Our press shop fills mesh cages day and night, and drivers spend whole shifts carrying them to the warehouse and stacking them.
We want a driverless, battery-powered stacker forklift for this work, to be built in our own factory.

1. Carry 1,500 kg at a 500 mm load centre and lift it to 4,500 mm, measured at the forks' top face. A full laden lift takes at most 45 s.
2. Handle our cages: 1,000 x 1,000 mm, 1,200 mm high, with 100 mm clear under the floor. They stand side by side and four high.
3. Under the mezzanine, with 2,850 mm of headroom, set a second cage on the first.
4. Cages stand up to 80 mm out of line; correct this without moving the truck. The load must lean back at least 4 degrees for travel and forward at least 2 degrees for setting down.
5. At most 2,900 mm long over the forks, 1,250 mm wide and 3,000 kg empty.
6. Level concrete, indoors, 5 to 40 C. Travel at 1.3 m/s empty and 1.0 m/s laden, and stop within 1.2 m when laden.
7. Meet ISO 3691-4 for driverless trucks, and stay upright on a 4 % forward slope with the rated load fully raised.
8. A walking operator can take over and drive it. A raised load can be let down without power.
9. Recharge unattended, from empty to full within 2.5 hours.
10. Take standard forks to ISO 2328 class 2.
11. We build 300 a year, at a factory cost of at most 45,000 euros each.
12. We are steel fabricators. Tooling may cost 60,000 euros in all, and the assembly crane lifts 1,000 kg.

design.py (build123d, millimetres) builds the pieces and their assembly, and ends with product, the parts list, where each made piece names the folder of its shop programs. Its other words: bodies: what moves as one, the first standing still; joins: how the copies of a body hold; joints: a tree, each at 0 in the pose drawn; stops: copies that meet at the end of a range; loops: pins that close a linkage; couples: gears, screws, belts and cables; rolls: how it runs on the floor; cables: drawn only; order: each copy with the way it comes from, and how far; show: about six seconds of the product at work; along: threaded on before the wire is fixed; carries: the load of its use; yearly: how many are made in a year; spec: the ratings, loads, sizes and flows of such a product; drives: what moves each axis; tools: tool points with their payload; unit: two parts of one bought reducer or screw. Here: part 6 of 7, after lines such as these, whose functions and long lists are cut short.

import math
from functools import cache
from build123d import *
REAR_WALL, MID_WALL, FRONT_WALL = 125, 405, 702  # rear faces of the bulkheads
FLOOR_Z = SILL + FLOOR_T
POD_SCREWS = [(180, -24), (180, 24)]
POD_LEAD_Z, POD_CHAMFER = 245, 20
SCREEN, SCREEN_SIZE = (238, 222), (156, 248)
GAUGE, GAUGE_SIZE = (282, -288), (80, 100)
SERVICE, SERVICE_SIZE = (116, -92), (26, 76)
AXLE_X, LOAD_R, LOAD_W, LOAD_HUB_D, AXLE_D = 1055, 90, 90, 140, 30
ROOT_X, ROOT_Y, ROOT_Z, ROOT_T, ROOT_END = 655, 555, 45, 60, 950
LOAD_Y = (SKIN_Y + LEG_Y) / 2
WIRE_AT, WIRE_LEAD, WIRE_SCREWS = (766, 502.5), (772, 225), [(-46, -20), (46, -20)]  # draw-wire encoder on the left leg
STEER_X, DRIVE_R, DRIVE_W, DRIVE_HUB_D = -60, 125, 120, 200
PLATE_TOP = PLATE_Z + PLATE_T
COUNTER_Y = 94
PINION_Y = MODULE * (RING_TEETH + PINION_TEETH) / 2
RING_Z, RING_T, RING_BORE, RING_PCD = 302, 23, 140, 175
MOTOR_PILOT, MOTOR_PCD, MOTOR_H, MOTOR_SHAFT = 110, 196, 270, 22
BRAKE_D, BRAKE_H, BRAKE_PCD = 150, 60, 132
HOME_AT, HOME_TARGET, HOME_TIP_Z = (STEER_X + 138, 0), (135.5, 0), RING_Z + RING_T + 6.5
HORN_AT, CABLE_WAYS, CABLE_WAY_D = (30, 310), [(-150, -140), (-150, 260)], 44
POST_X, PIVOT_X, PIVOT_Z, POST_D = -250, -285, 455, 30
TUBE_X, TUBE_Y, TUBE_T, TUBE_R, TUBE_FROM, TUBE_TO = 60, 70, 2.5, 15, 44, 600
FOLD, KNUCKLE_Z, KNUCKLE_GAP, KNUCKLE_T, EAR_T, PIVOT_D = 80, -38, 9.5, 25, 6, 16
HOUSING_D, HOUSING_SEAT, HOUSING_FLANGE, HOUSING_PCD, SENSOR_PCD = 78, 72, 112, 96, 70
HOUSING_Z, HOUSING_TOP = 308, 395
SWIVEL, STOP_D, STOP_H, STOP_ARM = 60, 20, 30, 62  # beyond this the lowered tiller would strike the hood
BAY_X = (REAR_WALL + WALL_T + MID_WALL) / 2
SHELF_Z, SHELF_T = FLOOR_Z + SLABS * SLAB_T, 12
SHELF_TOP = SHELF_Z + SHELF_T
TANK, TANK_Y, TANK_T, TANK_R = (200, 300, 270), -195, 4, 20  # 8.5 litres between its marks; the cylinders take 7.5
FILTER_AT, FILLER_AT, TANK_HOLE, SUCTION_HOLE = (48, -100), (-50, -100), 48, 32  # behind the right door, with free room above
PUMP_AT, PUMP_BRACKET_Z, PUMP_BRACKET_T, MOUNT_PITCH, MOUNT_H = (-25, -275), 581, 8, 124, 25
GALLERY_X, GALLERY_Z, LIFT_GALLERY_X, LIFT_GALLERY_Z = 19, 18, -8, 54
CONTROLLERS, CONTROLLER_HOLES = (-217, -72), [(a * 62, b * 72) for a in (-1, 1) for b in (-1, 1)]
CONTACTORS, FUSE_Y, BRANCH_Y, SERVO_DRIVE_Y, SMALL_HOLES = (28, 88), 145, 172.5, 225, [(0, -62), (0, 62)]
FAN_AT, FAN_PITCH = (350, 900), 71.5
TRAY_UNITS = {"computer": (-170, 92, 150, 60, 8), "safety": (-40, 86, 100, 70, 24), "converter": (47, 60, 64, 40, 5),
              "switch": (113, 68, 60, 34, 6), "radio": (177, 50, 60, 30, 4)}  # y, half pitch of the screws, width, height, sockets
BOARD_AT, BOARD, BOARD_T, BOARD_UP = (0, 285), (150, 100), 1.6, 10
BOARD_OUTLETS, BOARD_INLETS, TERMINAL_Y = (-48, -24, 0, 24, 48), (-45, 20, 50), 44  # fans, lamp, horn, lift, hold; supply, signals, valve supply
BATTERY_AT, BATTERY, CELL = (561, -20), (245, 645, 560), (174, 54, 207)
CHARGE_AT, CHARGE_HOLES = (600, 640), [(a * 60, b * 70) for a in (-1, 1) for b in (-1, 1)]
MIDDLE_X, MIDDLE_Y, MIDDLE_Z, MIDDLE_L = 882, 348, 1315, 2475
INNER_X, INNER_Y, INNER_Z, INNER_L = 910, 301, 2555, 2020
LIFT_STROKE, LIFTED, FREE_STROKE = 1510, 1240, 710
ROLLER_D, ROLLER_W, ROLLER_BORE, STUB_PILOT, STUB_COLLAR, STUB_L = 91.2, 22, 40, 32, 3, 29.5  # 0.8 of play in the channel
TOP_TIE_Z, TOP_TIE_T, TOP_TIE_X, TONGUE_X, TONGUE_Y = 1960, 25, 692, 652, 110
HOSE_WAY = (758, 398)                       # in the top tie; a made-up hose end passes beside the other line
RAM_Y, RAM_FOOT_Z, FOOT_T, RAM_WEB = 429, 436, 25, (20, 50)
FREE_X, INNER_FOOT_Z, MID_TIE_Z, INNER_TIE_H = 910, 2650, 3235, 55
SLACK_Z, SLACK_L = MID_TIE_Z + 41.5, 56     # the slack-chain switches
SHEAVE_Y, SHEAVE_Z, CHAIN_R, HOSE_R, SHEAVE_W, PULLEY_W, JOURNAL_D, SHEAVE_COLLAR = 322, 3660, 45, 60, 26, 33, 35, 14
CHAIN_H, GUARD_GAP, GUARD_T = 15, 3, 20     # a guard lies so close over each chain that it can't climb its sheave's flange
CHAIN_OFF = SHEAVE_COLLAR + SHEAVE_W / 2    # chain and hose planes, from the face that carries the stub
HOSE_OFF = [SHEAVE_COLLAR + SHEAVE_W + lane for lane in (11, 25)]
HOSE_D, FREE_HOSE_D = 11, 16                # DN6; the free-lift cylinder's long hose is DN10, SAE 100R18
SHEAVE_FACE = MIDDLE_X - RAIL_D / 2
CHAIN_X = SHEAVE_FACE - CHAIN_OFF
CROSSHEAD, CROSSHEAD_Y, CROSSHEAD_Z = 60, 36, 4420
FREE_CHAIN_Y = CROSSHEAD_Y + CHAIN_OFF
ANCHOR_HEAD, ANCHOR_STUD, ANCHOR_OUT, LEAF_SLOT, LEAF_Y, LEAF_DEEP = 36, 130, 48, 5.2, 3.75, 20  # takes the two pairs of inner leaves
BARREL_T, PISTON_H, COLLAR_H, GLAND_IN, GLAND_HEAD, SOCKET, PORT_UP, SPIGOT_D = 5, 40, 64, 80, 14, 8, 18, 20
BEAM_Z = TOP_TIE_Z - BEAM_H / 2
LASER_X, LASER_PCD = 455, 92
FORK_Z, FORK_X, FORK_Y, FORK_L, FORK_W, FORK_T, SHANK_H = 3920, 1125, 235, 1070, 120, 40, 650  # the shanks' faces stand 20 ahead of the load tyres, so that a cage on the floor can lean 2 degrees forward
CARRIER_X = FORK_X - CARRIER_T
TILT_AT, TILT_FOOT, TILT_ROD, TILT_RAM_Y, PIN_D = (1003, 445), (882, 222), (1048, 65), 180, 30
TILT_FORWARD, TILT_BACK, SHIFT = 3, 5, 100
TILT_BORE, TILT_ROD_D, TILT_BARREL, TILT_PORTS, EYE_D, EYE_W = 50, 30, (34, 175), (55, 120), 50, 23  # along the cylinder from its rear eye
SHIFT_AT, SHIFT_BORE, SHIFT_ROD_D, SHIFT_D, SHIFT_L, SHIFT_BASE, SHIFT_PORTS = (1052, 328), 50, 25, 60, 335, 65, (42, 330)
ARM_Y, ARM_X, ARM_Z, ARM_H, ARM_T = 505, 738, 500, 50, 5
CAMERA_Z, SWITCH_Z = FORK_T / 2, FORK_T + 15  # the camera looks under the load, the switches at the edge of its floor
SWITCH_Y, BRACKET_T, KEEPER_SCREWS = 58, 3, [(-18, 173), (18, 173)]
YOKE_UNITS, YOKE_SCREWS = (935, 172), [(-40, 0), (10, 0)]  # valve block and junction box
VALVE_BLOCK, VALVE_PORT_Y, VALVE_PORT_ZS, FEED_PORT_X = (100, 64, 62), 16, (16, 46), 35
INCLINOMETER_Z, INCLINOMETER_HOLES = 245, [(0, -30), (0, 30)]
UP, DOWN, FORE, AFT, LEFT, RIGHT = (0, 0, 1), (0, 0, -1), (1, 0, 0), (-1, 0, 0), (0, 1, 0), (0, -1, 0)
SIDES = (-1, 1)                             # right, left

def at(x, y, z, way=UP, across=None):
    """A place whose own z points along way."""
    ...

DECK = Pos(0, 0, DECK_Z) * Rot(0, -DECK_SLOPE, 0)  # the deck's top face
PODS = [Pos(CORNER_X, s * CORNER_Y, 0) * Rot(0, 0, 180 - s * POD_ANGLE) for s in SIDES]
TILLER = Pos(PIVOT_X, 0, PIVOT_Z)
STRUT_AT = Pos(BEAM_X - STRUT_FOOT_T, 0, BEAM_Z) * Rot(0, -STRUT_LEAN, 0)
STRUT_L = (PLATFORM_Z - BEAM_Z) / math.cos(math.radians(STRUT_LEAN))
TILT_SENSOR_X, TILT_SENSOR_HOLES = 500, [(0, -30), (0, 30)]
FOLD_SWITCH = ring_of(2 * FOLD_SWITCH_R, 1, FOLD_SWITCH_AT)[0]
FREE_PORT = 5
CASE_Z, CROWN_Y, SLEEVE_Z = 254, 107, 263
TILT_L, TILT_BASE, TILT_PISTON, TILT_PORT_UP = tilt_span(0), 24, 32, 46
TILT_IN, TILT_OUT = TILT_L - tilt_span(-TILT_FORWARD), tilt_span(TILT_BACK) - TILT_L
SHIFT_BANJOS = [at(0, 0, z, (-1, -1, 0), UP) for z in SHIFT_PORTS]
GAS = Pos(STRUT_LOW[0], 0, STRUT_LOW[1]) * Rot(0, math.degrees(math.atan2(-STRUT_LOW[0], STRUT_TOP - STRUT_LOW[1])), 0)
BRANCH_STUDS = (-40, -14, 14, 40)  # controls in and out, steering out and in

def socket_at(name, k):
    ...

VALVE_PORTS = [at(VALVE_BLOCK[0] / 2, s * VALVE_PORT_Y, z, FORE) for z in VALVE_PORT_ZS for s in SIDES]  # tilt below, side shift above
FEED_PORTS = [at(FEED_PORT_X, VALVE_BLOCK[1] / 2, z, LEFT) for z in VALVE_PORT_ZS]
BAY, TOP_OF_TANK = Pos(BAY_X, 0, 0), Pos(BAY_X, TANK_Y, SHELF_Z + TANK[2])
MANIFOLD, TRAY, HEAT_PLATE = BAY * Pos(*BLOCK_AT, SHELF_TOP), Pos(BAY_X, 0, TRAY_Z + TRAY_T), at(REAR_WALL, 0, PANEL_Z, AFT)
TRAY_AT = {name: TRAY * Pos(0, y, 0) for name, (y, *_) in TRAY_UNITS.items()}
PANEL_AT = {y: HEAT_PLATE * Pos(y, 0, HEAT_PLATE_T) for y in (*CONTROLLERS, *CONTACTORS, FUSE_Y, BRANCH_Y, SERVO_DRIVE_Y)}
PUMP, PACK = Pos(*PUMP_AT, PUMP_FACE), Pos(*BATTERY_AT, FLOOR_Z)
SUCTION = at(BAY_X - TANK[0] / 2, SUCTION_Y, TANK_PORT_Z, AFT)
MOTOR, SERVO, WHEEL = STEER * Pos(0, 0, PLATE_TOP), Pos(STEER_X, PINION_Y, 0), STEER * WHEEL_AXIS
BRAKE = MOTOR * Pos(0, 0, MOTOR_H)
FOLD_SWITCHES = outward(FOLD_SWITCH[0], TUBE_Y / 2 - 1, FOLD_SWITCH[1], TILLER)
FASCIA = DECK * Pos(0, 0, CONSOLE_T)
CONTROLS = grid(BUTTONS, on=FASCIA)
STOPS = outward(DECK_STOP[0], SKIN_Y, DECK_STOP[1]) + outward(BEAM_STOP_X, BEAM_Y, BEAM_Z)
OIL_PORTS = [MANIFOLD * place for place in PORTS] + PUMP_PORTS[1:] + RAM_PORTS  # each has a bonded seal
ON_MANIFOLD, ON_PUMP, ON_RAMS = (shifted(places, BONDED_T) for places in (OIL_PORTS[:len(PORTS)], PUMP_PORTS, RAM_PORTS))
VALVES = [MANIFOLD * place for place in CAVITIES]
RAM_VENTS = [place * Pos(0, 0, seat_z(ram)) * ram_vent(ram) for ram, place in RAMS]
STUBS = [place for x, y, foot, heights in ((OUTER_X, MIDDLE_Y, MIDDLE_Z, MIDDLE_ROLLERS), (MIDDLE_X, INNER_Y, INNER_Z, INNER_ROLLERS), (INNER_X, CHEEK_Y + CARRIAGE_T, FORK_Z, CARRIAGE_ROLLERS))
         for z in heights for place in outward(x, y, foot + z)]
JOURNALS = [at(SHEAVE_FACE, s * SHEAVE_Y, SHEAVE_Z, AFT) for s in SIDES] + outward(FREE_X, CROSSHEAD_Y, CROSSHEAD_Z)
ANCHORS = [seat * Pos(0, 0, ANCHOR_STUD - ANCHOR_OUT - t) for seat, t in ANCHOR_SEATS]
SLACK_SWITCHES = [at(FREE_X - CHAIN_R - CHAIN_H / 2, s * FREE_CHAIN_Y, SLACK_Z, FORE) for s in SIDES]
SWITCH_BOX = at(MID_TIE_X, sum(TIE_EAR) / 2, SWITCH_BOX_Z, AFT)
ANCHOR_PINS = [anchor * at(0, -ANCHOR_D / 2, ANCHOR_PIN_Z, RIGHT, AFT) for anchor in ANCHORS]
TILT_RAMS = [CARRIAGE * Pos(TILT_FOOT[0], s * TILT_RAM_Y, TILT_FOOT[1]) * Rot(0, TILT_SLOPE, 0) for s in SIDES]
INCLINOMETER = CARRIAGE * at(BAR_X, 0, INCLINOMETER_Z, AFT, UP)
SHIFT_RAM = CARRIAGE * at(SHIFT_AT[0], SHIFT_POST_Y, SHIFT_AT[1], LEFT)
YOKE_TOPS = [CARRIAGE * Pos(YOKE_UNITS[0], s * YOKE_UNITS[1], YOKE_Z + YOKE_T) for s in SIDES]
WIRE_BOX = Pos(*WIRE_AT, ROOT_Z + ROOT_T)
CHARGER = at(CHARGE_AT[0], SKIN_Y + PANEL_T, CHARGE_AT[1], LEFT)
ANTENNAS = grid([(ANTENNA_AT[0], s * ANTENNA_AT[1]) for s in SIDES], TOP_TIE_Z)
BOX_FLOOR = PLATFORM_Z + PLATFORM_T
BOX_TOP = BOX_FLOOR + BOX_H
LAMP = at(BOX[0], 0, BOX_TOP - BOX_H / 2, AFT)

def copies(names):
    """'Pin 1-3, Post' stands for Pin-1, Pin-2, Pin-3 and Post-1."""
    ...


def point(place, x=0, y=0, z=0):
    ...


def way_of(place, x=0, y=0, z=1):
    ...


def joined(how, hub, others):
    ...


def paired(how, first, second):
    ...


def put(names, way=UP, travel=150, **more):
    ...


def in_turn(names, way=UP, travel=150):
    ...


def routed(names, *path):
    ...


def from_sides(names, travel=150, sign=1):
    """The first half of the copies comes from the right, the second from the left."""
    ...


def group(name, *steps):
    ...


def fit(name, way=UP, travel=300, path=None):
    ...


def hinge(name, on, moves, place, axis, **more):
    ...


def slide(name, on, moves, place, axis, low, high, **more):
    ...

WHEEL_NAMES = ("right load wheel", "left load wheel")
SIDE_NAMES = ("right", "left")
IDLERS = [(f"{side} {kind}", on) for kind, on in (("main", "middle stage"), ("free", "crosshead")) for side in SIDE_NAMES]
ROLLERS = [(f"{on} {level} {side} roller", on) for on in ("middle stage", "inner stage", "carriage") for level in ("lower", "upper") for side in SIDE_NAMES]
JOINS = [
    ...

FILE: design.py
    *joined("weld", "Wire arm", "Carriage cheek 2"), *joined("weld", "Shift post", "Tilt bar, Pad bar"), *joined("weld", "Fork carrier", "Shift lug, Shift hook 1-2"),
    *joined("weld", "Strut", "Strut foot, Strut prop, Laser platform"), *joined("weld", "Strut prop", "Laser platform"),
    *joined("weld", "Knuckle base", "Tiller post, Knuckle cheek 1-2"), *joined("weld", "Tiller tube", "Tiller gusset 1-2, Tiller ear 1-2"),
    *paired("press", "Sheave outer ring 1-4", "Chain sheave 1-4"), *joined("press", "Front bulkhead", "Mast dowel 1-2"),
    *paired("press", "Tilt bush 1-2, Hook liner 1-2", "Carriage cheek 1-2, Shift hook 1-2"),
    *paired("press", "Load tyre 1-2, Drive tyre, Knuckle bush 1-2, Encoder ring", "Load hub 1-2, Drive hub, Knuckle cheek 1-2, Traction rotor"),
    *joined("press", "Load hub 1", "Wheel outer ring 1-2"), *joined("press", "Load hub 2", "Wheel outer ring 3-4"),
    *joined("press", "Tiller housing", "Post outer ring 1-2"), *joined("press", "Tiller post", "Post inner ring 1-2, Tiller boot"),
    *paired("press", "Pinion outer ring, Pinion inner ring", "Pinion housing, Steering shaft"), *joined("press", "Top tie", "Tie grommet 1-2"),
    *joined("press", "Lower spring pin", "Knuckle cheek 1-2"), *joined("press", "Upper spring pin", "Tiller tube"),
    *joined("press", "Console", "Screen nut 1-4"), *joined("press", "Laser box", "Laser nut 1-4"),
    *joined("press", "Deck", "Deck nut 1-6"), *joined("press", "Sensor beam", "Beam nut 1-8"), *joined("press", "Electronics tray", "Board standoff 1-7"),
    *joined("press", "Tank", "Tank grommet 1-2, Suction grommet"), *paired("press", "Tank grommet 1-2, Suction grommet", "Return filter, Filler cap, Suction strainer"),
    *joined("press", "Left panel", "Cable grommet"), *joined("press", "Drive plate", "Plate grommet 1-2"), *joined("snap", "Console", "Battery gauge, Service socket"),
    *joined("press", "Mid bulkhead", "Mid trim 1-2"), *joined("press", "Front bulkhead", "Front trim 1-2"),
    *paired("snap", "Axle circlip 1-2, Roller circlip 1-12, Pin circlip 1-6, Sheave circlip 1-4, Shift circlip 1-2, Post circlip, Pivot circlip",
            "Load axle 1-2, Roller stub 1-12, Tilt pin 1-4, Rod pin 1-2, Main sheave stub 1-2, Sheave stub 1-2, Shift pin 1-2, Tiller post, Pivot pin"),
    *paired("glue", "Tip sensor 1-2, Tiller magnet", "Fork 1-2, Tiller post"), *joined("rests", "Cage", "Fork 1-2"),
]

LIFT_LEFT = LIFT_STROKE - LIFTED

JOINTS = [
    hinge("steer", "frame", "drive unit", (STEER_X, 0, RING_Z), UP, range=[-90, 90]),
    hinge("steering motor", "frame", "steering pinion", (STEER_X, PINION_Y, RING_Z), UP),
    hinge("drive", "drive unit", "drive wheel", (STEER_X, 0, DRIVE_R), LEFT),
    hinge("countershaft", "drive unit", "countershaft", (STEER_X, COUNTER_Y, SLEEVE_Z), UP),
    hinge("traction motor", "frame", "traction rotor", (STEER_X, 0, PLATE_TOP), UP),
    *[hinge(name, "frame", name, (AXLE_X, s * LOAD_Y, LOAD_R), LEFT) for s, name in zip(SIDES, WHEEL_NAMES)],
    slide("mast", "frame", "middle stage", (MIDDLE_X, 0, MIDDLE_Z), UP, -LIFTED, LIFT_LEFT),
    slide("inner stage", "middle stage", "inner stage", (INNER_X, 0, INNER_Z), UP, -LIFTED, LIFT_LEFT),
    slide("free lift", "inner stage", "crosshead", (FREE_X, 0, CROSSHEAD_Z), UP, -FREE_STROKE, 0),
    slide("carriage", "inner stage", "carriage", (INNER_X, 0, FORK_Z), UP, -2 * FREE_STROKE, 0),
    *[hinge(f"{name} {wheel}", on, f"{name} {wheel}", point(journal, z=off), way_of(journal))
      for (name, on), journal in zip(IDLERS, JOURNALS) for wheel, off in (("sheave", CHAIN_OFF), ("pulley", sum(HOSE_OFF) / 2))],
    *[hinge(name, on, name, point(stub, z=STUB_COLLAR + ROLLER_W / 2), LEFT) for (name, on), stub in zip(ROLLERS, STUBS)],
    hinge("tilt", "carriage", "tilt frame", (TILT_AT[0], 0, FORK_Z + TILT_AT[1]), RIGHT, range=[-TILT_FORWARD, TILT_BACK]),
    *[joint for side, ram in zip(SIDE_NAMES, TILT_RAMS) for joint in (
        hinge(f"{side} tilt barrel", "carriage", f"{side} tilt barrel", point(ram), RIGHT),
        slide(f"{side} tilt rod", f"{side} tilt barrel", f"{side} tilt rod", point(ram, TILT_BARREL[1]), way_of(ram, 1, 0, 0), -round(TILT_IN + 0.03, 2), round(TILT_OUT + 0.03, 2)))],
    slide("side shift", "tilt frame", "forks", point(SHIFT_RAM), LEFT, -SHIFT, SHIFT),
    hinge("tiller swivel", "frame", "knuckle", (POST_X, 0, PLATE_TOP), UP, range=[-SWIVEL, SWIVEL], holds_by="hand"),  # steers by wire: 60 at the tiller is 90 at the wheel
    hinge("tiller fold", "knuckle", "tiller", point(TILLER), RIGHT, range=[0, FOLD], holds_by="hand"),  # let go, the gas spring brings it upright
    hinge("gas rod", "knuckle", "gas rod", point(TILLER * GAS), RIGHT),
    slide("gas spring", "gas rod", "gas tube", point(TILLER * GAS, z=130), way_of(GAS), -50, 2),
]


def roller_steps(first):
    return [step for k in range(first, first + 4) for names in ("Roller stub {0}", "Mast roller {0}, Roller inner ring {0}", "Roller circlip {0}", "Thrust screw {0}")
            for step in put(names.format(k), way_of(STUBS[k - 1]))]


def anchor_steps(first):
    """Each anchor is pinned to its chain on the bench. When the chains are set, the thin nut is jammed against the nut, and the split pin is opened."""
    pair = f"{first}-{first + 1}"
    anchors = [step for k in (first, first + 1) for step in
               group(f"anchor {k}", put(f"Chain anchor {k}"), put(f"Anchor pin {k}", way_of(ANCHOR_PINS[k - 1]), 50), [{"put": copies(f"Split pin {k}"), "in_place": "opened"}]) + fit(f"anchor {k}", UP, 150)]
    return put(f"Anchor lock nut {pair}") + anchors + put(f"Anchor nut {pair}", DOWN, 60) + put(f"Anchor jam nut {pair}", DOWN, 45) + [{"put": copies(f"Stud split pin {pair}"), "in_place": "opened"}]


def idler_steps(k, way, guard=""):
    return (put(f"Sheave washer {k}", way) + group(f"sheave {k}", put(f"Chain sheave {k}"), put(f"Sheave outer ring {k}, Sheave inner ring {k}", way)) + fit(f"sheave {k}", way)
            + in_turn(f"{guard}Sheave washer {k + 4}, Hose pulley {k}, Sheave circlip {k}", way))


def port_steps(names, first, travel=100):
    """Fittings for the ports from that number on, each with its bonded seal."""
    return [step for k, copy in enumerate(copies(names), first) for piece in (f"Port seal-{k}", copy) for step in [{"put": [piece], "from": way_of(OIL_PORTS[k - 1]), "travel": travel}]]


def valve_steps(names):
    return [step for k, name in enumerate(names.split(", "), 1) for step in
            group(f"valve {k}", put(name), put(f"Valve O-ring {k}", way_of(VALVES[k - 1], z=-1), 60)) + fit(f"valve {k}", way_of(VALVES[k - 1]), 100)]


def cylinder_steps(size, k, number, *more):
    return group(f"cylinder {number}", put(f"{size} barrel {k}"), put(f"{size} base {k}", DOWN), put(f"{size} collar {k}"), *more, put(f"Breather {number}", way_of(RAM_VENTS[number - 1]), 40),
                 group(f"rod {number}", put(f"{size} piston {k}"), put(f"{size} piston seal {k}"), put(f"{size} rod {k}"), in_turn(f"Bonded seal {number}, Piston screw {number}", DOWN)), fit(f"rod {number}", UP, 1700),
                 group(f"gland {number}", put(f"{size} gland {k}"), put(f"{size} O-ring {k}", DOWN), put(f"{size} rod seal {k}, {size} wiper {k}")), fit(f"gland {number}", UP, 1700))


ORDER = [
    *in_turn("Floor, Rear bulkhead, Mid bulkhead, Front bulkhead, Lid ledge", UP, 1000), *put("Drive plate", AFT), *put("Tiller stop 1-2"), *put("Pump bracket", AFT, 300),
    *from_sides("Cheek plate 1-2"), *put("Hood rail"), *from_sides("Side plate 1-2"), *put("Skirt", AFT, 300),
    *[step for k, pod in enumerate(PODS, 1) for step in put(f"Scanner tray {k}, Scanner lug {k}", way_of(pod, 1, 0, 0))],
    *from_sides("Leg root 1-2"), *from_sides("Leg cap 1-2"), *from_sides("Leg plate 1-2"), *put("Mid trim 1-2, Front trim 1-2, Mast dowel 1-2", FORE, 60),

    *in_turn("Ballast slab 1-4, Shelf", UP, 1000), *put("Ballast rod 1-2", UP, 1000), *put("Ballast nut 1-2", UP, 600), *put("Ballast nut 3-4", DOWN, 40),
    *group("pinion housing", put("Pinion housing"), put("Pinion outer ring, Pinion inner ring", DOWN)), *fit("pinion housing", DOWN, 400), *put("Pinion housing screw 1-3", DOWN, 400),
    *put("Rear weight 3-4", DOWN, 400), *from_sides("Weight bolt 3-4, Weight bolt 7-8"), *put("Rear weight 1-2", DOWN, 400), *from_sides("Weight bolt 1-2, Weight bolt 5-6"),
    *group("tank", put("Tank"), put("Tank grommet 1-2"), put("Return filter, Filler cap"), in_turn("Suction grommet, Suction strainer", AFT)), *fit("tank", UP, 600),
    *put("Tank strap", UP, 600), *put("Strap screw 1-2", UP, 600),
    *group("manifold", put("Manifold"), port_steps("Hose fitting 1-5, Free hose fitting, Hose fitting 6, Port plug 1-2, Pressure sensor", 1),
           valve_steps("Lift valve, Lowering valve, Relief valve, Holding valve, Hand valve")),
    *fit("manifold", UP, 600), *put("Manifold screw 1-2", UP, 600), *put("Pillar stud 1-4", UP, 600), *put("Tray pillar 1-4", UP, 600),
    *group("electronics", put("Electronics tray"), put("Board standoff 1-7", DOWN), put("Valve board"), put("Board screw 1-7"),
           put("Navigation computer, Safety controller, Converter, Network switch, Wireless client"), put("Unit screw 1-10")),
    *fit("electronics"), *put("Tray screw 1-4", UP, 300), *put("Fan 1-2"), *routed("Fan screw 1-8", (45, 0, 0), (0, 0, 200)),
    *group("controllers", put("Controller plate"), put("Motor controller 1-2, Contactor 1-2, Main fuse, Branch fuses, Steering drive", AFT), put("Controller screw 1-18", AFT)),
    *fit("controllers", AFT, 500), *put("Plate screw 1-6", AFT, 500),

    *put("Plate grommet 1-2", UP, 60),
    *group("tiller housing", put("Tiller housing"), put("Post outer ring 1, Post inner ring 1", DOWN), put("Post outer ring 2, Post inner ring 2")),
    *fit("tiller housing", DOWN, 400), *put("Housing screw 1-4", DOWN, 400),
    *routed("Steering motor, Steering shaft", (0, 0, 100), (-400, 0, 0)), *put("Steering screw 1-4", UP, 300),
    *routed("Pinion key", (15, 0, 0), (0, 0, -400)), *in_turn("Steering pinion, Pinion washer, Pinion screw", DOWN, 400),
    *group("drive unit", put("Gearbox housing, Input pinion, Countershaft, Countershaft bearing 1-2, Wheel shaft, Wheel shaft bearing 1-2"),
           group("drive wheel", put("Drive hub"), put("Drive tyre", LEFT)), fit("drive wheel", RIGHT), put("Wheel bolt 1-5", RIGHT),
           in_turn("Ring gear, Home target"), put("Slewing inner ring, Slewing outer ring"), put("Ring screw 1-6")),
    *fit("drive unit", DOWN, 400), *routed("Slewing screw 1-8", (0, 0, 300), (-500, 0, 0)),
    *routed("Home switch", (0, 0, 100), (-500, 0, 0)), *routed("Home nut", (0, 0, 100), (-500, 0, 0)), *routed("Horn", (0, 0, 20), (-500, 0, 0)), *routed("Horn screw", (0, 0, 40), (-500, 0, 0)),
    *routed("Rubber mount 1-4", (0, 0, 60), (-500, 0, 0)),
    *group("pump", put("Pump motor"), put("Gear pump", DOWN), put("Pump screw 1-2", DOWN)), *fit("pump", path=[(0, 0, 110), (-400, 0, 0)]),
    *routed("Mount nut 1-4", (0, 0, 330), (-500, 0, 0)), *[step for names in ("Port seal 11, Suction seal", "Hose fitting 7, Suction fitting") for step in routed(names, (15, 0, 0), (0, 250, 0), (-500, 0, 0))],
    *group("traction motor", put("Traction stator, Traction rotor"), put("Drive key, Brake key", FORE), put("Brake body, Brake disc"), put("Brake screw 1-3"),
           put("Motor encoder, Encoder ring"), put("Encoder screw 1-2")),
    *fit("traction motor", path=[(0, 0, 130), (-400, 0, 0)]), *routed("Motor screw 1-4", (0, 0, 400), (-500, 0, 0)),

    *group("mast",
           put("Outer rail 1-2"), put("Outer tie 1-2", AFT), put("Top tie", AFT, 300), from_sides("Mast shoe 1-2"), from_sides("Ram web 1-2"), from_sides("Ram foot 1-2"), put("Ram guard 1-2", FORE),
           put("Lifting eye 1-2, Tie grommet 1-2"), anchor_steps(1),
           *[cylinder_steps("Lift", k, k) + fit(f"cylinder {k}", UP, 1700) + port_steps(f"Burst valve {k}", 11 + k) for k in (1, 2)], from_sides("Spigot screw 1-2"),
           group("upper stages",
                 put("Right middle rail, Left middle rail"), put("Low tie, Crown", AFT), roller_steps(1), put("Main sheave stub 1-2", AFT),
                 idler_steps(1, AFT, "Main guard 1, "), idler_steps(2, AFT, "Main guard 2, "), put("Main guard screw 1-4"),
                 group("inner stage", put("Right inner rail, Left inner rail"), put("Inner top tie, Inner mid tie, Inner low tie", AFT), put("Inner foot", AFT, 250),
                       put("Foot gusset 1-2, Barrel saddle", FORE), roller_steps(5), anchor_steps(3)),
                 fit("inner stage", DOWN, 3300)),
           fit("upper stages", UP, 2500), put("Crown screw 1-2"),
           cylinder_steps("Free", 1, 3, put("Barrel lug", AFT), anchor_steps(5)), fit("cylinder 3", path=[(0, 0, 30), (300, 0, 0)]),
           port_steps("Free burst valve", 14, 250), put("Spigot screw 3", FORE), put("U-bolt", FORE), put("U-bolt nut 1-2", AFT, 250),
           put("Slack switch 1-2, Switch box", AFT), put("Slack switch nut 1-2, Switch box screw 1-2", AFT),
           group("carriage",
                 put("Carriage yoke, Carriage bar"), put("Tilt lug 1-4", DOWN), from_sides("Carriage cheek 1-2"), put("Wire arm", LEFT, 300), roller_steps(9), from_sides("Tilt bush 1-2"), anchor_steps(7),
                 put("Carriage valves, Junction box"), put("Valve block screw 1-2, Yoke screw 1-2"),
                 *[put(f"Tilt barrel {k}, Tilt rod {k}", DOWN, 250) for k in (1, 2)], from_sides("Tilt pin 3-4", 100, -1),
                 *[routed(f"Pin circlip {k}", (0, 10 * s, 0), (0, 0, -250)) for k, s in enumerate(SIDES, 3)],
                 group("tilt frame", put("Tilt rib 1-2"), put("Tilt bar, Pad bar", FORE), put("Pivot lug 1-2, Rod lug 1-2, Inclinometer", AFT), put("Inclinometer screw 1-2", AFT), put("Shift post", FORE)),
                 fit("tilt frame", FORE, 250), routed("Thrust washer 1-4", (4, 0, 0), (0, 0, 70)), *[routed(f"Tilt pin {k}", (0, -160 * s, 0), (-250, 0, 0)) for k, s in enumerate(SIDES, 1)],
                 from_sides("Pin circlip 1-2", 60), from_sides("Rod pin 1-2"), from_sides("Pin circlip 5-6", 60, -1)),
           fit("carriage", UP, 700), put("Top stop 1-2"), put("Top stop screw 1-4", AFT),
           group("crosshead", put("Crosshead"), from_sides("Sheave stub 1-2"), idler_steps(3, RIGHT), idler_steps(4, LEFT)),
           fit("crosshead", path=[(6, 0, 0), (0, 0, 300)]), in_turn("Crosshead screw, Free guard", UP, 250), put("Free guard screw 1-2", UP, 250)),
    *fit("mast", FORE, 500), *put("Mast bolt 1-12", FORE, 500),
    *[step for k, s in enumerate(SIDES, 1) for step in (
        group(f"load wheel {k}", put(f"Load hub {k}"), put(f"Load tyre {k}", LEFT), put(f"Wheel outer ring {2 * k - 1}, Wheel inner ring {2 * k - 1}", (0, -s, 0)),
              put(f"Bearing spacer {k}", (0, s, 0)), put(f"Wheel outer ring {2 * k}, Wheel inner ring {2 * k}", (0, s, 0))) + fit(f"load wheel {k}", FORE))],
    *put("Wheel shim 1-4", FORE), *from_sides("Load axle 1-2", 200), *from_sides("Axle circlip 1-2", 100, -1),
    *group("fork carrier", put("Fork carrier"), put("Shift lug, Shift hook 1-2, Slide pad 1-2", AFT), routed("Hook liner 1-2", (0, 0, -45), (-100, 0, 0)), put("Pad washer 1-4", AFT), put("Pad screw 1-4", AFT),
           put("Grease nipple 1-2"), put("Grease nipple 3-4", FORE)),
    *routed("Shift barrel, Shift rod", (0, 55, 0), (150, 0, 0)), *put("Shift pin 1", FORE), *routed("Shift circlip 1", (-10, 0, 0), (0, -150, 0)),
    *fit("fork carrier", path=[(0, 55, 0), (0, 0, 25), (200, 0, 0)]), *put("Shift pin 2", FORE), *routed("Shift circlip 2", (-7, 0, 0), (0, 200, 0)),
    *put("Keeper", DOWN, 200),
    *group("camera", put("Camera bracket"), put("Depth camera, Load switch 1-2", FORE), put("Camera screw 1-2, Switch nut 1-2", AFT)),
    *fit("camera", FORE), *put("Keeper screw 1-2", FORE), *from_sides("Fork 1-2", 300), *put("Fork latch 1-2"), *put("End stop 1-2, Tip sensor 1-2", FORE),

    *put("Battery case, Battery cover, Cell 1-8, Cell link 1-7, Battery manager", UP, 1100), *put("Battery screw 1-4", UP, 1100),
    *group("lid", put("Battery lid"), put("Lid handle"), put("Handle screw 1-2", DOWN)), *fit("lid"), *put("Lid screw 1, Lid screw 3", FORE, 100), *put("Lid screw 2, Lid screw 4"),
    *group("sensor beam", put("Sensor beam"), routed("Beam nut 1-4", (0, 0, -20), (100, 0, 0)), put("Beam nut 5-8", FORE), from_sides("Stop button 3-4"), put("Antenna 1-2"),
           routed("Button nut 6", (0, 50, 0), (100, 0, 0)), routed("Button nut 7", (0, -50, 0), (100, 0, 0)), routed("Antenna nut 1-2", (0, 0, -25), (100, 0, 0)),
           group("laser stand", put("Strut foot"), put("Strut", AFT), put("Strut prop"), put("Laser platform"), put("Inertial sensor, Box pillar 1-2"), put("Sensor screw 1-2"),
                 group("laser box", put("Laser box"), put("Laser nut 1-4", DOWN), put("Warning lamp", AFT), routed("Lamp nut", (25, 0, 0), (0, 0, -80))), fit("laser box"),
                 put("Box screw 1-2, Navigation laser"), put("Laser screw 1-4")),
           fit("laser stand", AFT), put("Strut screw 1-4", AFT)),
    *fit("sensor beam", AFT), *put("Beam screw 1-4"),
    *[step for k, pod in enumerate(PODS, 1) for step in put(f"Safety scanner {k}", way_of(pod, 1, 0, 0))], *put("Scanner cap 1-2"), *put("Scanner screw 1-4"),
    *put("Collar spacer 1-2", UP, 60), *put("Hood", UP, 800), *put("Hood knob 1-2", way_of(DECK)), *put("Tiller collar", UP, 700), *put("Collar screw 1-2", UP, 700),
    *group("tiller", put("Tiller post"), put("Knuckle base"), put("Knuckle cheek 1-2"), from_sides("Knuckle bush 1-2"), from_sides("Fold switch 1-2"), put("Tiller boot", DOWN),
           put("Gas rod, Gas tube"), put("Lower spring pin", RIGHT),
           group("tiller tube", put("Tiller tube"), put("Tiller gusset 1-2", DOWN), from_sides("Tiller ear 1-2")), fit("tiller tube", UP, 350),
           put("Upper spring pin, Pivot pin", RIGHT), put("Pivot circlip", LEFT), put("Head shell, Head grip, Belly button"), from_sides("Head screw 1-2")),
    *fit("tiller", UP, 800), *put("Post circlip", DOWN, 320), *put("Tiller magnet, Tiller sensor", DOWN, 320), *put("Tiller sensor screw 1-2", DOWN, 320),
    *group("deck", put("Deck"), put("Deck nut 1-6", way_of(DECK, z=-1)), from_sides("Stop button 1-2"), from_sides("Button nut 4-5", 100, -1),
           group("console", put("Console"), put("Screen nut 1-4", way_of(DECK, z=-1)), put("Screen case, Screen glass", way_of(DECK)), put("Screen screw 1-4", way_of(DECK)),
                 put("Key switch, Start button, Reset button, Battery gauge, Service socket", way_of(DECK)), put("Button nut 1-3", way_of(DECK, z=-1))),
           fit("console", way_of(DECK)), put("Console screw 1-6", way_of(DECK))),
    *fit("deck"), *put("Deck screw 1-2", way_of(DECK)), *put("Deck screw 3-4", FORE, 100),
    *group("left panel", put("Left panel"), put("Charging plate, Cable grommet", LEFT), put("Charging screw 1-4", RIGHT)), *fit("left panel", LEFT), *put("Right panel", RIGHT),
    *from_sides("Right door, Left door"), *from_sides("Cover screw 1-12"), *from_sides("Pillar stud 5-8"), *from_sides("Cheek pillar 1-4"), *from_sides("Right cheek, Left cheek"), *from_sides("Cheek screw 1-4"),
    *put("Height encoder"), *put("Height screw 1-2"), *put("Wire guard", LEFT), *put("Wire guard screw 1-3", LEFT), *put("Cage", FORE, 1200),
]


def lead(d, finish, *way, r=None):
    """A cable through corner points, each corner rounded; a body's name stands before the points that it carries."""
    body, corners = "frame", []
    for item in way:
        if isinstance(item, str):
            body = item
        else:
            corners.append((body, Vector(*item)))
    runs = [b[1] - a[1] for a, b in zip(corners, corners[1:])]
    through = [(*corners[0], runs[0])]
    for k, (before, after) in enumerate(zip(runs, runs[1:])):
        body, corner = corners[k + 1]
        cut = min((r or 3.5 * d) * math.tan(math.radians(before.get_angle(after)) / 2), before.length / (2 if k else 1), after.length / (2 if k + 2 < len(runs) else 1))
        through += [(body, corner - before.normalized() * cut, before), (body, corner + after.normalized() * cut, after)]
    through.append((*corners[-1], runs[-1]))
    kept = [entry for last, entry in zip([None, *through], through) if last is None or (entry[1] - last[1]).length > 0.5]
    return {"d": d, "finish": finish, "through": [[body, [round(v, 1) for v in place], [round(v, 3) for v in run.normalized()]] for body, place, run in kept]}


def socket(name, k, up):
    """From a socket on the tray straight up to that height."""
    x, y, z = point(TRAY_AT[name], *socket_at(name, k), TRAY_UNITS[name][3] + 8)
    return [(x, y, z), (x, y, up)]


def terminal(x, side, up):
    """From a terminal at the board's edge outward, and up to that height."""
    x, y, z = point(TRAY, BOARD_AT[0] + x, BOARD_AT[1] + side * (BOARD[1] / 2 - 1), BOARD_UP + 3)
    return [(x, y, z), (x, y + side * 22, z), (x, y + side * 22, up)]


def plug(place, end, clear):
    """Along a place's z: from clear in to end."""
    return [point(place, z=clear), point(place, z=end)]


def stud(y, across, down, height, level):
    """From a stud or socket on the controller plate to that level."""
    x, y, z = point(PANEL_AT[y], across, down, height + 6)
    return [(x, y, z), (x, y, level)]


def aft(y):
    """Over the rear bulkhead."""
    return [(175, y, OVER), (40, y, OVER)]


def forward(y, z):
    """Down beside the tray and along the battery to the mast."""
    return [(350, y, LOOM), (350, y, z), (660, y, z)]


def over_main(s, x, r=HOSE_R):
    """Up behind an outer rail, through the top tie's grommet, over the middle stage's pulley and down to the inner foot."""
    way = (HOSE_WAY[0] + x - sum(HOSE_XS) / 2, s * HOSE_WAY[1])
    return [(x, s * 358, 900), (*way, 1200), (*way, TOP_TIE_Z + 60), "middle stage", (x, s * (SHEAVE_Y + r), SHEAVE_Z - 200), (x, s * (SHEAVE_Y + r), SHEAVE_Z + r), (x, s * (SHEAVE_Y - r), SHEAVE_Z + r),
            "inner stage", (x, s * (SHEAVE_Y - r), INNER_FOOT_Z + FOOT_T + PORT_UP)]


def over_free(x, y):
    """On from there, up behind the ties and over the crosshead's pulley."""
    return [(x, y, INNER_FOOT_Z + FOOT_T + PORT_UP), (x, y, 2860), (824, y, 3060), (824, y, 3320), (FREE_X - HOSE_R, y, 3480),
            "crosshead", (FREE_X - HOSE_R, y, CROSSHEAD_Z + HOSE_R), (FREE_X + HOSE_R, y, CROSSHEAD_Z + HOSE_R), "carriage"]


def lifted(*points):
    return [(x, y, FORK_Z + z) for x, y, z in points]


def port(k, clear):
    return plug(ON_MANIFOLD[k], 30, clear)[::-1]


RUBBER, RED, BLUE, GREY, CHAIN = "black rubber", "red rubber", "blue rubber", "grey rubber", "blackened steel"
LOOM, OVER, HOSE_XS, HOSE_YS = 945, 977, [SHEAVE_FACE - off for off in HOSE_OFF], [CROSSHEAD_Y + off for off in HOSE_OFF]
TRACTION_Y, PUMP_Y, PLUG_Z = CONTROLLERS[1], CONTROLLERS[0], FLOOR_Z + BATTERY[2] + 30
RETURN_Z, CROSSING_X, RIGHT_WAY = SHELF_Z + TANK[2] + 24, MID_WALL - 8, -388
BRANCHES = [PANEL_AT[BRANCH_Y] * Pos(0, y, 0) for y in BRANCH_STUDS]
FREE_HOSE_R, RAM_PORT_Z = HOSE_R + (FREE_HOSE_D - HOSE_D) / 2, RAM_FOOT_Z + PORT_UP
LIFT_Z, JUNCTION_X, FORK_LOOP_Z = SHELF_TOP + LIFT_GALLERY_Z, YOKE_UNITS[0] - 15, 376
TIP_LEAD_X, TIP_LEAD_Z = CARRIER_X - 4, 400  # the right fork's lead crosses behind the carrier, out of the sliding shank's way
# The forks' leads lie in a loop 72 wide above the shift cylinder. It rolls half as far as the forks shift, and its legs are long enough for 100 each way.
TO_FORKS = [*lifted((JUNCTION_X, 172, 395), (JUNCTION_X, 172, 425), (1003, 172, 425), (1003, 130, FORK_LOOP_Z), (1003, -45, FORK_LOOP_Z)),
            "forks", *lifted((1075, -45, FORK_LOOP_Z), (1075, 45, FORK_LOOP_Z), (FORK_X + 8, 45, FORK_LOOP_Z))]
TO_TILLER = [(-142, -135, 880), (-142, -135, 330), (-215, -135, 260), (POST_X, -60, 260)]

# Rails and what hangs on them:
# - Battery, 25.6 V, 350 A fuse, two contactors in series, 50 mm2 cables: traction and pump controllers (275 A each, three phase leads to each motor) and, through a 50 A fuse, the steering drive (40 A, 6 mm2).
#   The traction controller reads the motor encoder; the steering drive reads the servo's encoder and the home switch.
# - Brake coil, 24 V, 2 A: its plus comes through two monitored contacts of the safety controller, its minus through the traction controller's driver. Either one closes the brake.
#   The pump controller's current-regulated output (0 to 0.83 A) sets the lowering valve, and so the lowering speed, whatever the load.
# - Converter, 24 V, 12.5 A, behind its own 20 A fuse and turned on by the key switch: computer, safety controller, network switch, wireless client and valve board.
#   Its output's minus is tied to the battery's at one point, the traction controller's minus stud; the brake coil's current returns that way.
# - The battery's manager gives its state of charge over CAN. It closes its charging port only when the computer asks and the pilot contact has met the station's; till then the plate is dead.
# - Valve board, 24 V, 5 A: horn, warning lamp and both fans, each on its own switch.
# - Valve supply, 24 V, 4 A, from its own fuse on the valve board through two monitored contacts of the safety controller: lift and holding valves, and the carriage's valves.
# - Safety controller. Inputs: four stop buttons in two channels, both scanners, start, reset, the key (manual or automatic), both fold switches, the belly button,
#   wheel speed, steering angle, lift height, lift pressure, both slack-chain switches and both contactors' mirror contacts.
#   Outputs: each contactor's coil, two channels of safe torque off to each drive, the brake's supply and the valve supply.
#   A stop brakes with the motor for 0.3 s at most, then drops them all: the spring brake closes, and the holding and lowering valves, which lie in series, both lose their current.
#   A contactor that hasn't opened bars the next start. A slack chain stops lowering; on a stack the free-lift chains always slacken first.
#   It weighs the load in the first 50 of each lift, at a fifth of the speed, where the hose loses 1 bar, and refuses 110 % of the rated load (101 bar in free lift, 138 above).
#   A height that doesn't follow the pump, or the step in pressure at the end of the free lift, counts as a fouled wire and stops the truck.
#   It lets the tiller drive only between 10 and 70 degrees of fold.
#   It switches the scanners' fields with speed and steering, and allows 1.5 m/s empty, 1.2 laden, and 0.3 above free lift or forks first in automatic.
# - Without any current, the red hand valve behind the left door lets the load down: it joins the lift gallery to the return, past both solenoid valves.
# - CAN with 24 V, 3 A: the three drives, battery, tiller head and angle sensor, gauge, and the carriage's node (valves, shift sensor, inclinometer, tip sensors, load switches).
#   By the inclinometer and the lift height, the computer stops the forward tilt at 2 degrees while a carried cage reaches below the load tyres' tops.
# - Network with 24 V: navigation laser, inertial sensor, depth camera, screen and service socket.
CABLES = [
    *[lead(CHAIN_H, CHAIN, point(ANCHORS[k], z=ANCHOR_HEAD), "middle stage", (CHAIN_X, s * (SHEAVE_Y + CHAIN_R), SHEAVE_Z + CHAIN_R), (CHAIN_X, s * (SHEAVE_Y - CHAIN_R), SHEAVE_Z + CHAIN_R),
           "inner stage", point(ANCHORS[k + 2], z=ANCHOR_HEAD), r=CHAIN_R) for k, s in enumerate(SIDES)],
    *[lead(CHAIN_H, CHAIN, "inner stage", point(ANCHORS[k + 4], z=ANCHOR_HEAD), "crosshead", *[(FREE_X + dx, s * FREE_CHAIN_Y, CROSSHEAD_Z + CHAIN_R) for dx in (-CHAIN_R, CHAIN_R)],
           "carriage", point(ANCHORS[k + 6], z=ANCHOR_HEAD), r=CHAIN_R) for k, s in enumerate(SIDES)],
    lead(1.2, "steel", point(WIRE_BOX, z=100), "carriage", (*WIRE_AT, FORK_Z + ARM_Z - ARM_H / 2)),

    # Oil: suction, pressure, return, the three lift cylinders, and pressure and return for the carriage. No hose crosses the battery, which lifts straight out.
    lead(19, RUBBER, point(ON_PUMP[0], z=10), point(SUCTION, z=14)),
    lead(HOSE_D, RUBBER, *plug(ON_PUMP[1], 18, 92.5)[::-1], (109, 5, 550), (180, 5, 550), *port(0, 75)[::-1]),
    lead(HOSE_D, RUBBER, *port(1, 105), (BAY_X + FILTER_AT[0], -25, 600), (BAY_X + FILTER_AT[0], -25, RETURN_Z), point(TOP_OF_TANK, FILTER_AT[0], FILTER_AT[1] + 52, 24)),
    lead(HOSE_D, RUBBER, *port(2, 75), (CROSSING_X, 5, LIFT_Z), (CROSSING_X, RIGHT_WAY, LIFT_Z), (520, RIGHT_WAY, LIFT_Z), (650, RIGHT_WAY, RAM_PORT_Z), *plug(ON_RAMS[0], 18, 130)),
    lead(HOSE_D, RUBBER, *port(6, 75), (363, 375, LIFT_Z), (470, 375, LIFT_Z), (650, 375, RAM_PORT_Z), *plug(ON_RAMS[1], 18, 130)),
    lead(FREE_HOSE_D, RUBBER, *port(FREE_PORT, 105), (340, 335, 630), (600, 335, 630), (HOSE_XS[0], 352, 630), *over_main(1, HOSE_XS[0], FREE_HOSE_R),
         (HOSE_XS[0], 0, INNER_FOOT_Z + FOOT_T + PORT_UP), point(ON_RAMS[2], z=18), r=FREE_HOSE_R),
    *[lead(HOSE_D, RUBBER, *port(3 + k, 90 - 20 * k), (CROSSING_X, 350 - 20 * k, 492), (CROSSING_X, 350 - 20 * k, 600 - 20 * k), (CROSSING_X, RIGHT_WAY, 600 - 20 * k), (670, RIGHT_WAY, 600 - 20 * k),
           (x, -358, 600 - 20 * k), *over_main(-1, x), *over_free(x, -y), *plug(YOKE_TOPS[0] * FEED_PORTS[k], 4, YOKE_UNITS[1] - VALVE_BLOCK[1] / 2 - y), r=HOSE_R) for k, (x, y) in enumerate(zip(HOSE_XS, HOSE_YS))],
    # The valve block feeds the right tilt cylinder, whose double banjos feed the left one.
    *[lead(7, RUBBER, "carriage", point(YOKE_TOPS[0] * place, 0, -9, 11), point(YOKE_TOPS[0] * place, 0, -85, 11), "right tilt barrel", *plug(TILT_RAMS[0] * Pos(x, 0, 0), TILT_PORT_UP, TILT_PORT_UP + 24))
      for place, x in zip(VALVE_PORTS, TILT_PORTS)],
    *[lead(7, RUBBER, "right tilt barrel", point(TILT_RAMS[0], x, 9, 38), "carriage", *lifted((972, -y, z), (972, y, z)), "left tilt barrel", point(TILT_RAMS[1], x, -9, 38))
      for x, y, z in zip(TILT_PORTS, (120, 145), (215, 180))],
    *[lead(7, RUBBER, "carriage", point(YOKE_TOPS[0] * place, 0, 0, 16), *lifted(bend), "tilt frame", *lifted((1025, y, 358)), point(SHIFT_RAM * banjo, s * 8, 0, 39))
      for place, bend, y, banjo, s in zip(VALVE_PORTS[2:], ((1026, -188, 385), (1026, -156, 385)), (-212, -120), SHIFT_BANJOS, (1, -1))],

    # Power
    lead(13, RED, (550, 60, PLUG_Z), (550, 60, 715), (450, FUSE_Y, 715), *stud(FUSE_Y, 0, 32, 40, 715)[::-1]),
    lead(13, BLUE, (550, 35, PLUG_Z), (550, 35, 700), (450, 0, 700), (150, 0, 700), *stud(TRACTION_Y, 26, 48, 54, 700)[::-1]),
    # The three copper links are bars 20 x 4
    lead(4, "copper", point(PANEL_AT[FUSE_Y], 0, -32, 42), (52, 124, 890), point(PANEL_AT[CONTACTORS[1]], 14, 32, 62)),
    lead(4, "copper", point(PANEL_AT[CONTACTORS[1]], -14, 32, 62), point(PANEL_AT[CONTACTORS[0]], 14, 32, 62)),
    lead(4, "copper", *stud(CONTACTORS[0], -14, 32, 60, 765), *stud(TRACTION_Y, 52, 48, 54, 765)[::-1]),
    *[lead(13, colour, *stud(TRACTION_Y, across, 48, 54, level), *stud(PUMP_Y, across, 48, 54, level)[::-1]) for colour, across, level in ((RED, 52, 875), (BLUE, 26, 855))],
    lead(6, RED, *plug(PANEL_AT[CONTACTORS[0]] * Pos(-14, 32, 0), 60, 90)[::-1], *plug(BRANCHES[3], 30, 90)),
    lead(6, RED, *plug(BRANCHES[2], 30, 68)[::-1], *plug(PANEL_AT[SERVO_DRIVE_Y] * Pos(-20, 42, 0), 46, 68)),
    lead(6, BLUE, *stud(TRACTION_Y, 26, 48, 54, 750), *stud(SERVO_DRIVE_Y, -14, 36, 46, 750)[::-1]),
    *[lead(12, RUBBER, *stud(TRACTION_Y, -26 * k, 48, 54, 700 - 20 * k), (STEER_X + 160, 25 - 25 * k, 670 - 6 * k), (STEER_X + 160, 25 - 25 * k, PLATE_TOP + MOTOR_H - 78), point(MOTOR, 117, 25 - 25 * k, MOTOR_H - 78)) for k in range(3)],
    *[lead(12, RUBBER, *stud(PUMP_Y, -26 * k, 48, 54, 720 - 14 * k), (57, -142, 720 - 14 * k), (PUMP_AT[0] + 25 - 25 * k, -115, 808), point(PUMP, 25 - 25 * k, 96, 202)) for k in range(3)],
    *[lead(9, GREY, *stud(SERVO_DRIVE_Y, 14 + 12 * k, 36, 46, z), (30, PINION_Y, z), (STEER_X + 48, PINION_Y, z)) for k, z in enumerate((PLATE_TOP + 215, PLATE_TOP + 180))],
    *[lead(10, colour, point(CHARGER, 0, dz, -16), (CHARGE_AT[0], 350, CHARGE_AT[1] - dz), (615, 350, 715 - dz), (575, y, 715 - dz), (575, y, PLUG_Z)) for colour, dz, y in ((RED, -15, 80), (BLUE, 15, 100))],
    lead(4, GREY, point(CHARGER, 18, 0, -10), (CHARGE_AT[0] + 18, 350, CHARGE_AT[1]), (635, 350, 745), (575, 120, 745), (575, 120, PLUG_Z)),
    lead(5, GREY, (550, 115, PLUG_Z), (550, 115, 685), (450, 178, 685), (400, 178, 685), (400, 178, LOOM), *socket("computer", 4, LOOM)[::-1]),

    # On the tray
    lead(5, RED, *plug(PANEL_AT[FUSE_Y] * Pos(-4, -32, 0), 40, 62)[::-1], *plug(BRANCHES[0], 30, 62)),
    lead(5, RED, *plug(BRANCHES[1], 30, 85)[::-1], (32, BRANCH_Y, OVER), (175, BRANCH_Y, OVER), *socket("converter", 0, 930)[::-1]),
    lead(5, GREY, *plug(CONTROLS[0], -42, -85)[::-1], *socket("converter", 1, 900)[::-1]),
    *[lead(5, BLUE, *stud(TRACTION_Y, 26, 48, 54, OVER), (175, TRACTION_Y + 26, OVER), *socket("converter", k, LOOM)[::-1]) for k in (0, 2)],  # the minus of its input and of its output
    *[lead(5, GREY, *socket(*a, up), *socket(*b, up)[::-1]) for a, b, up in (
        (("converter", 1), ("computer", 0), 915), (("converter", 2), ("safety", 0), 908), (("converter", 3), ("switch", 0), 880), (("converter", 3), ("radio", 0), 890),
        (("computer", 1), ("switch", 1), 922), (("radio", 1), ("switch", 2), 875), (("computer", 2), ("safety", 1), 908))],
    lead(5, GREY, *socket("converter", 4, 885), *terminal(BOARD_INLETS[0], -1, 885)[::-1]),
    lead(6, GREY, *socket("safety", 2, 915), *terminal(BOARD_INLETS[1], -1, 915)[::-1]),
    lead(5, RED, *socket("safety", 15, 925), *terminal(BOARD_INLETS[2], -1, 925)[::-1]),
    lead(5, GREY, *terminal(BOARD_OUTLETS[3], 1, 650), point(VALVES[0], -58, 0, 97), *plug(VALVES[0] * at(0, 0, 39, AFT), 30, 58)),
    lead(5, GREY, *terminal(BOARD_OUTLETS[4], 1, 665), *plug(VALVES[3] * at(0, 0, 39, LEFT), 30, 665 - LIFT_Z)),
    lead(5, GREY, *plug(PANEL_AT[PUMP_Y] * Pos(18, -42, 0), 54, 77)[::-1], (40, PUMP_Y + 18, OVER), (90, 60, OVER), (170, 60, OVER), (170, 60, 675), point(VALVES[1], 0, -58, 122),
         *plug(VALVES[1] * at(0, 0, 39, RIGHT), 30, 58)),
    lead(5, GREY, *plug(ON_MANIFOLD[-1], 60, 130)[::-1], (170, 110, 684), (170, 110, 935), *socket("safety", 13, 935)[::-1]),
    lead(5, GREY, *terminal(BOARD_OUTLETS[2], 1, OVER), *aft(245), (40, HORN_AT[1], 800), (40, HORN_AT[1], PLATE_TOP + 65), (HORN_AT[0] + 42, HORN_AT[1], PLATE_TOP + 65)),
    *[lead(4, GREY, *terminal(BOARD_OUTLETS[0], 1, 960), (175, s * 280, 960), (152, s * 280, 900), (152, s * (FAN_AT[0] - 40), 900)) for s in SIDES],

    # Console and deck
    *[lead(5, GREY, *socket(name, k, LOOM), *plug(place, end, end - 35)) for name, k, place, end in (
        ("switch", 3, FASCIA * Pos(SCREEN[0] - 30, SCREEN[1], 0), -44), ("computer", 3, FASCIA * Pos(*SCREEN, 0), -44), ("safety", 14, CONTROLS[0], -42), ("safety", 3, CONTROLS[1], -42), ("safety", 3, CONTROLS[2], -42),
        ("computer", 4, FASCIA * Pos(*GAUGE, 0), -1), ("switch", 4, FASCIA * Pos(*SERVICE, 0), -1), ("safety", 4, STOPS[0], -42), ("safety", 4, STOPS[1], -42))],

    # Motor bay
    *[lead(6, GREY, *socket("computer", 5, OVER), (175, y, OVER), (90, y, OVER), (40, unit, OVER), *plug(PANEL_AT[unit] * Pos(0, down, 0), height, 77)) for y, unit, down, height in (
        (-50, PUMP_Y, -42, 54), (-42, TRACTION_Y, -42, 54), (215, SERVO_DRIVE_Y, -36, 46))],
    # Each contactor's coil and mirror contact, and safe torque off for the three drives
    *[lead(5, GREY, *socket("safety", k, OVER), (175, y, OVER), (90, y, OVER), (40, unit + across, OVER), *plug(PANEL_AT[unit] * Pos(across, down, 0), height, 77)) for k, y, unit, across, down, height in (
        (5, 28, CONTACTORS[0], 0, -34, 58), (17, 88, CONTACTORS[1], 0, -34, 58), (18, -55, PUMP_Y, 9, -42, 54), (19, -33, TRACTION_Y, 9, -42, 54), (20, 224, SERVO_DRIVE_Y, 9, -36, 46))],
    lead(6, GREY, *plug(PANEL_AT[TRACTION_Y] * Pos(18, -42, 0), 54, 100)[::-1], (17, 0, PLATE_TOP + MOTOR_H + BRAKE_H + 21), point(BRAKE, 42, 0, BRAKE_H + 21)),
    lead(5, GREY, *socket("safety", 8, OVER), *aft(-6), (8, -6, 900), (8, 0, PLATE_TOP + MOTOR_H + BRAKE_H + 21), point(BRAKE, 42, 0, BRAKE_H + 21)),
    lead(5, GREY, *socket("safety", 9, OVER), *aft(185), (20, PINION_Y, 900), (20, PINION_Y, PLATE_TOP + 215), (STEER_X + 48, PINION_Y, PLATE_TOP + 215)),
    # The brake coil's plus and minus
    lead(5, RED, *socket("safety", 16, OVER), *aft(45), *plug(BRAKE * Pos(40, 45, 0), BRAKE_H, BRAKE_H + 200)),
    lead(5, BLUE, *plug(PANEL_AT[TRACTION_Y] * Pos(-18, -42, 0), 54, 110)[::-1], *plug(BRAKE * Pos(40, -45, 0), BRAKE_H, BRAKE_H + 60)),
    lead(5, GREY, *plug(PANEL_AT[PUMP_Y] * Pos(-18, -42, 0), 54, 85)[::-1], (32, PUMP_Y - 18, 930), *plug(PUMP, 280, 324)),
    lead(5, GREY, *stud(SERVO_DRIVE_Y, 0, 36, 46, 640), (100, 60, 600), *plug(Pos(*HOME_AT, PLATE_TOP), 20, 70)),
    *[lead(6, GREY, *socket("safety", 6, OVER), *aft(y), (*hole, 880), (*hole, 325), point(pod, 76, 0, 325), *plug(pod * at(0, 0, POD_LEAD_Z, FORE), POD_SCREWS[0][0] - 48, 76))
      for y, hole, pod in ((-30, (-150, -150), PODS[0]), (235, (-150, 260), PODS[1]))],
    lead(5, GREY, *socket("safety", 11, OVER), *aft(-22), *TO_TILLER, (POST_X, 0, 260), (POST_X, 0, HOUSING_Z),
         "knuckle", (POST_X, 0, PIVOT_Z - 10), "tiller", point(TILLER, 15, 0, 30), point(TILLER, 15, 0, 70), point(TILLER, 17, 15, 130), point(TILLER, 17, 15, 400), point(TILLER, 0, 0, 520), point(TILLER, z=TUBE_TO + 20)),
    *[lead(3, GREY, *socket("safety", 12, OVER), *aft(-36), *TO_TILLER, (POST_X, s * 3, 260), (POST_X, s * 3, HOUSING_Z), "knuckle", (POST_X, s * 3, PIVOT_Z + FOLD_SWITCH[1]), point(switch, z=-22))
      for s, switch in zip(SIDES, FOLD_SWITCHES)],
    lead(5, GREY, *socket("computer", 6, OVER), *aft(-14), (-158, -130, 880), (-158, -130, 340), (-190, -130, HOUSING_Z - 7), (POST_X, -80, HOUSING_Z - 7), (POST_X, -HOUSING_D / 2, HOUSING_Z - 7)),

    # Mast, beam and carriage
    lead(5, GREY, *socket("safety", 10, LOOM), *forward(390, 545), (772, 372, 545), (772, 372, WIRE_LEAD[1]), (WIRE_LEAD[0], 470, WIRE_LEAD[1]), (WIRE_LEAD[0], 470, ROOT_Z + ROOT_T + 84)),
    *[lead(5, GREY, *start, *forward(y, z), (x, y, z), (x, y, z + 1230), (705, y - 20, z + 1230), *end) for start, x, y, z, end in (
        (socket("safety", 7, LOOM), 742, 356, 664, plug(STOPS[2], -42, -75)),
        (socket("safety", 7, LOOM), 742, 362, 664, plug(STOPS[3], -42, -75)[1:]),
        (socket("radio", 2, LOOM), 742, 368, 676, plug(ANTENNAS[0], -14, -54)), (socket("radio", 3, LOOM), 748, 374, 676, plug(ANTENNAS[1], -14, -54)))],
    *[lead(5, GREY, *start, *forward(y, 650), (748, y, 650), (748, y, 1880), (690, y - 30, 1880), (690, dy, BEAM_Z), point(STRUT_AT, 0, dy, 0), point(STRUT_AT, 0, dy, STRUT_L + 6), *end) for start, y, dy, end in (
        (socket("switch", 5, LOOM), 356, 0, [(440, 0, 2225), (LASER_X, 0, 2240), (LASER_X, 0, BOX_TOP - 10)]),
        (socket("switch", 5, LOOM), 362, 6, [(440, 20, 2255), (TILT_SENSOR_X, 0, 2255), (TILT_SENSOR_X, 0, BOX_FLOOR + 30)]),
        (terminal(BOARD_OUTLETS[1], 1, LOOM), 368, -6, [(440, -20, 2220), *plug(LAMP, -14, -40)]))],
    # The cores of the valve supply and of the slack-chain switches share the mast cable's sheath.
    lead(5, GREY, *socket("safety", 21, LOOM), *forward(372, 600), (HOSE_XS[1], 358, 600), *over_main(1, HOSE_XS[1]), *over_free(HOSE_XS[1], HOSE_YS[1])[:3],
         (770, 160, 3220), *plug(SWITCH_BOX, 38, 70), r=HOSE_R),
    *[lead(4, GREY, "inner stage", point(SWITCH_BOX, -32, 10 * s, 18), point(SWITCH_BOX, -60, 10 * s, 40), *plug(switch, -SLACK_L, -SLACK_L - 25)) for s, switch in zip(SIDES, SLACK_SWITCHES)],
    *[lead(d, GREY, *start, *forward(372, 600), (HOSE_XS[1], 358, 600), *over_main(1, HOSE_XS[1]), *over_free(HOSE_XS[1], HOSE_YS[1]),
           *lifted((FREE_X + HOSE_R, HOSE_YS[1], 365), (FREE_X + HOSE_R, 170, 365), (YOKE_UNITS[0] + 20, 180, 365)), r=HOSE_R)
      for d, start in ((11, socket("computer", 7, LOOM)), (5, socket("safety", 15, LOOM)))],
    lead(5, GREY, "carriage", *lifted((JUNCTION_X, 154, 395), (JUNCTION_X, 154, 485), (988, 154, 485), (988, -130, 485), (965, -172, 485), (965, -172, 447))),
    lead(4, GREY, "carriage", *lifted((YOKE_UNITS[0] + 20, 192, 360), (992, 192, 360), (992, 192, 265)), "tilt frame", *lifted((990, 60, INCLINOMETER_Z)), *plug(INCLINOMETER, 30, 50)),
    lead(4, GREY, "carriage", *lifted((YOKE_UNITS[0] + 20, 160, 352), (995, 140, 352), (995, -60, 352)), "tilt frame", *lifted((SHIFT_AT[0], -130, 368), (SHIFT_AT[0], -225, 368), (SHIFT_AT[0], -240, SHIFT_AT[1] + SHIFT_D / 2))),
    *[lead(5, GREY, "carriage", *TO_FORKS, *lifted((FORK_X + 8, 62, 140), (1082, 62, 140), (1082, y, z), (x, y, z)))
      for x, y, z in ((FORK_X + BRACKET_T - 12, 0, CAMERA_Z), *[(FORK_X + BRACKET_T - 14, s * SWITCH_Y, SWITCH_Z) for s in SIDES])],
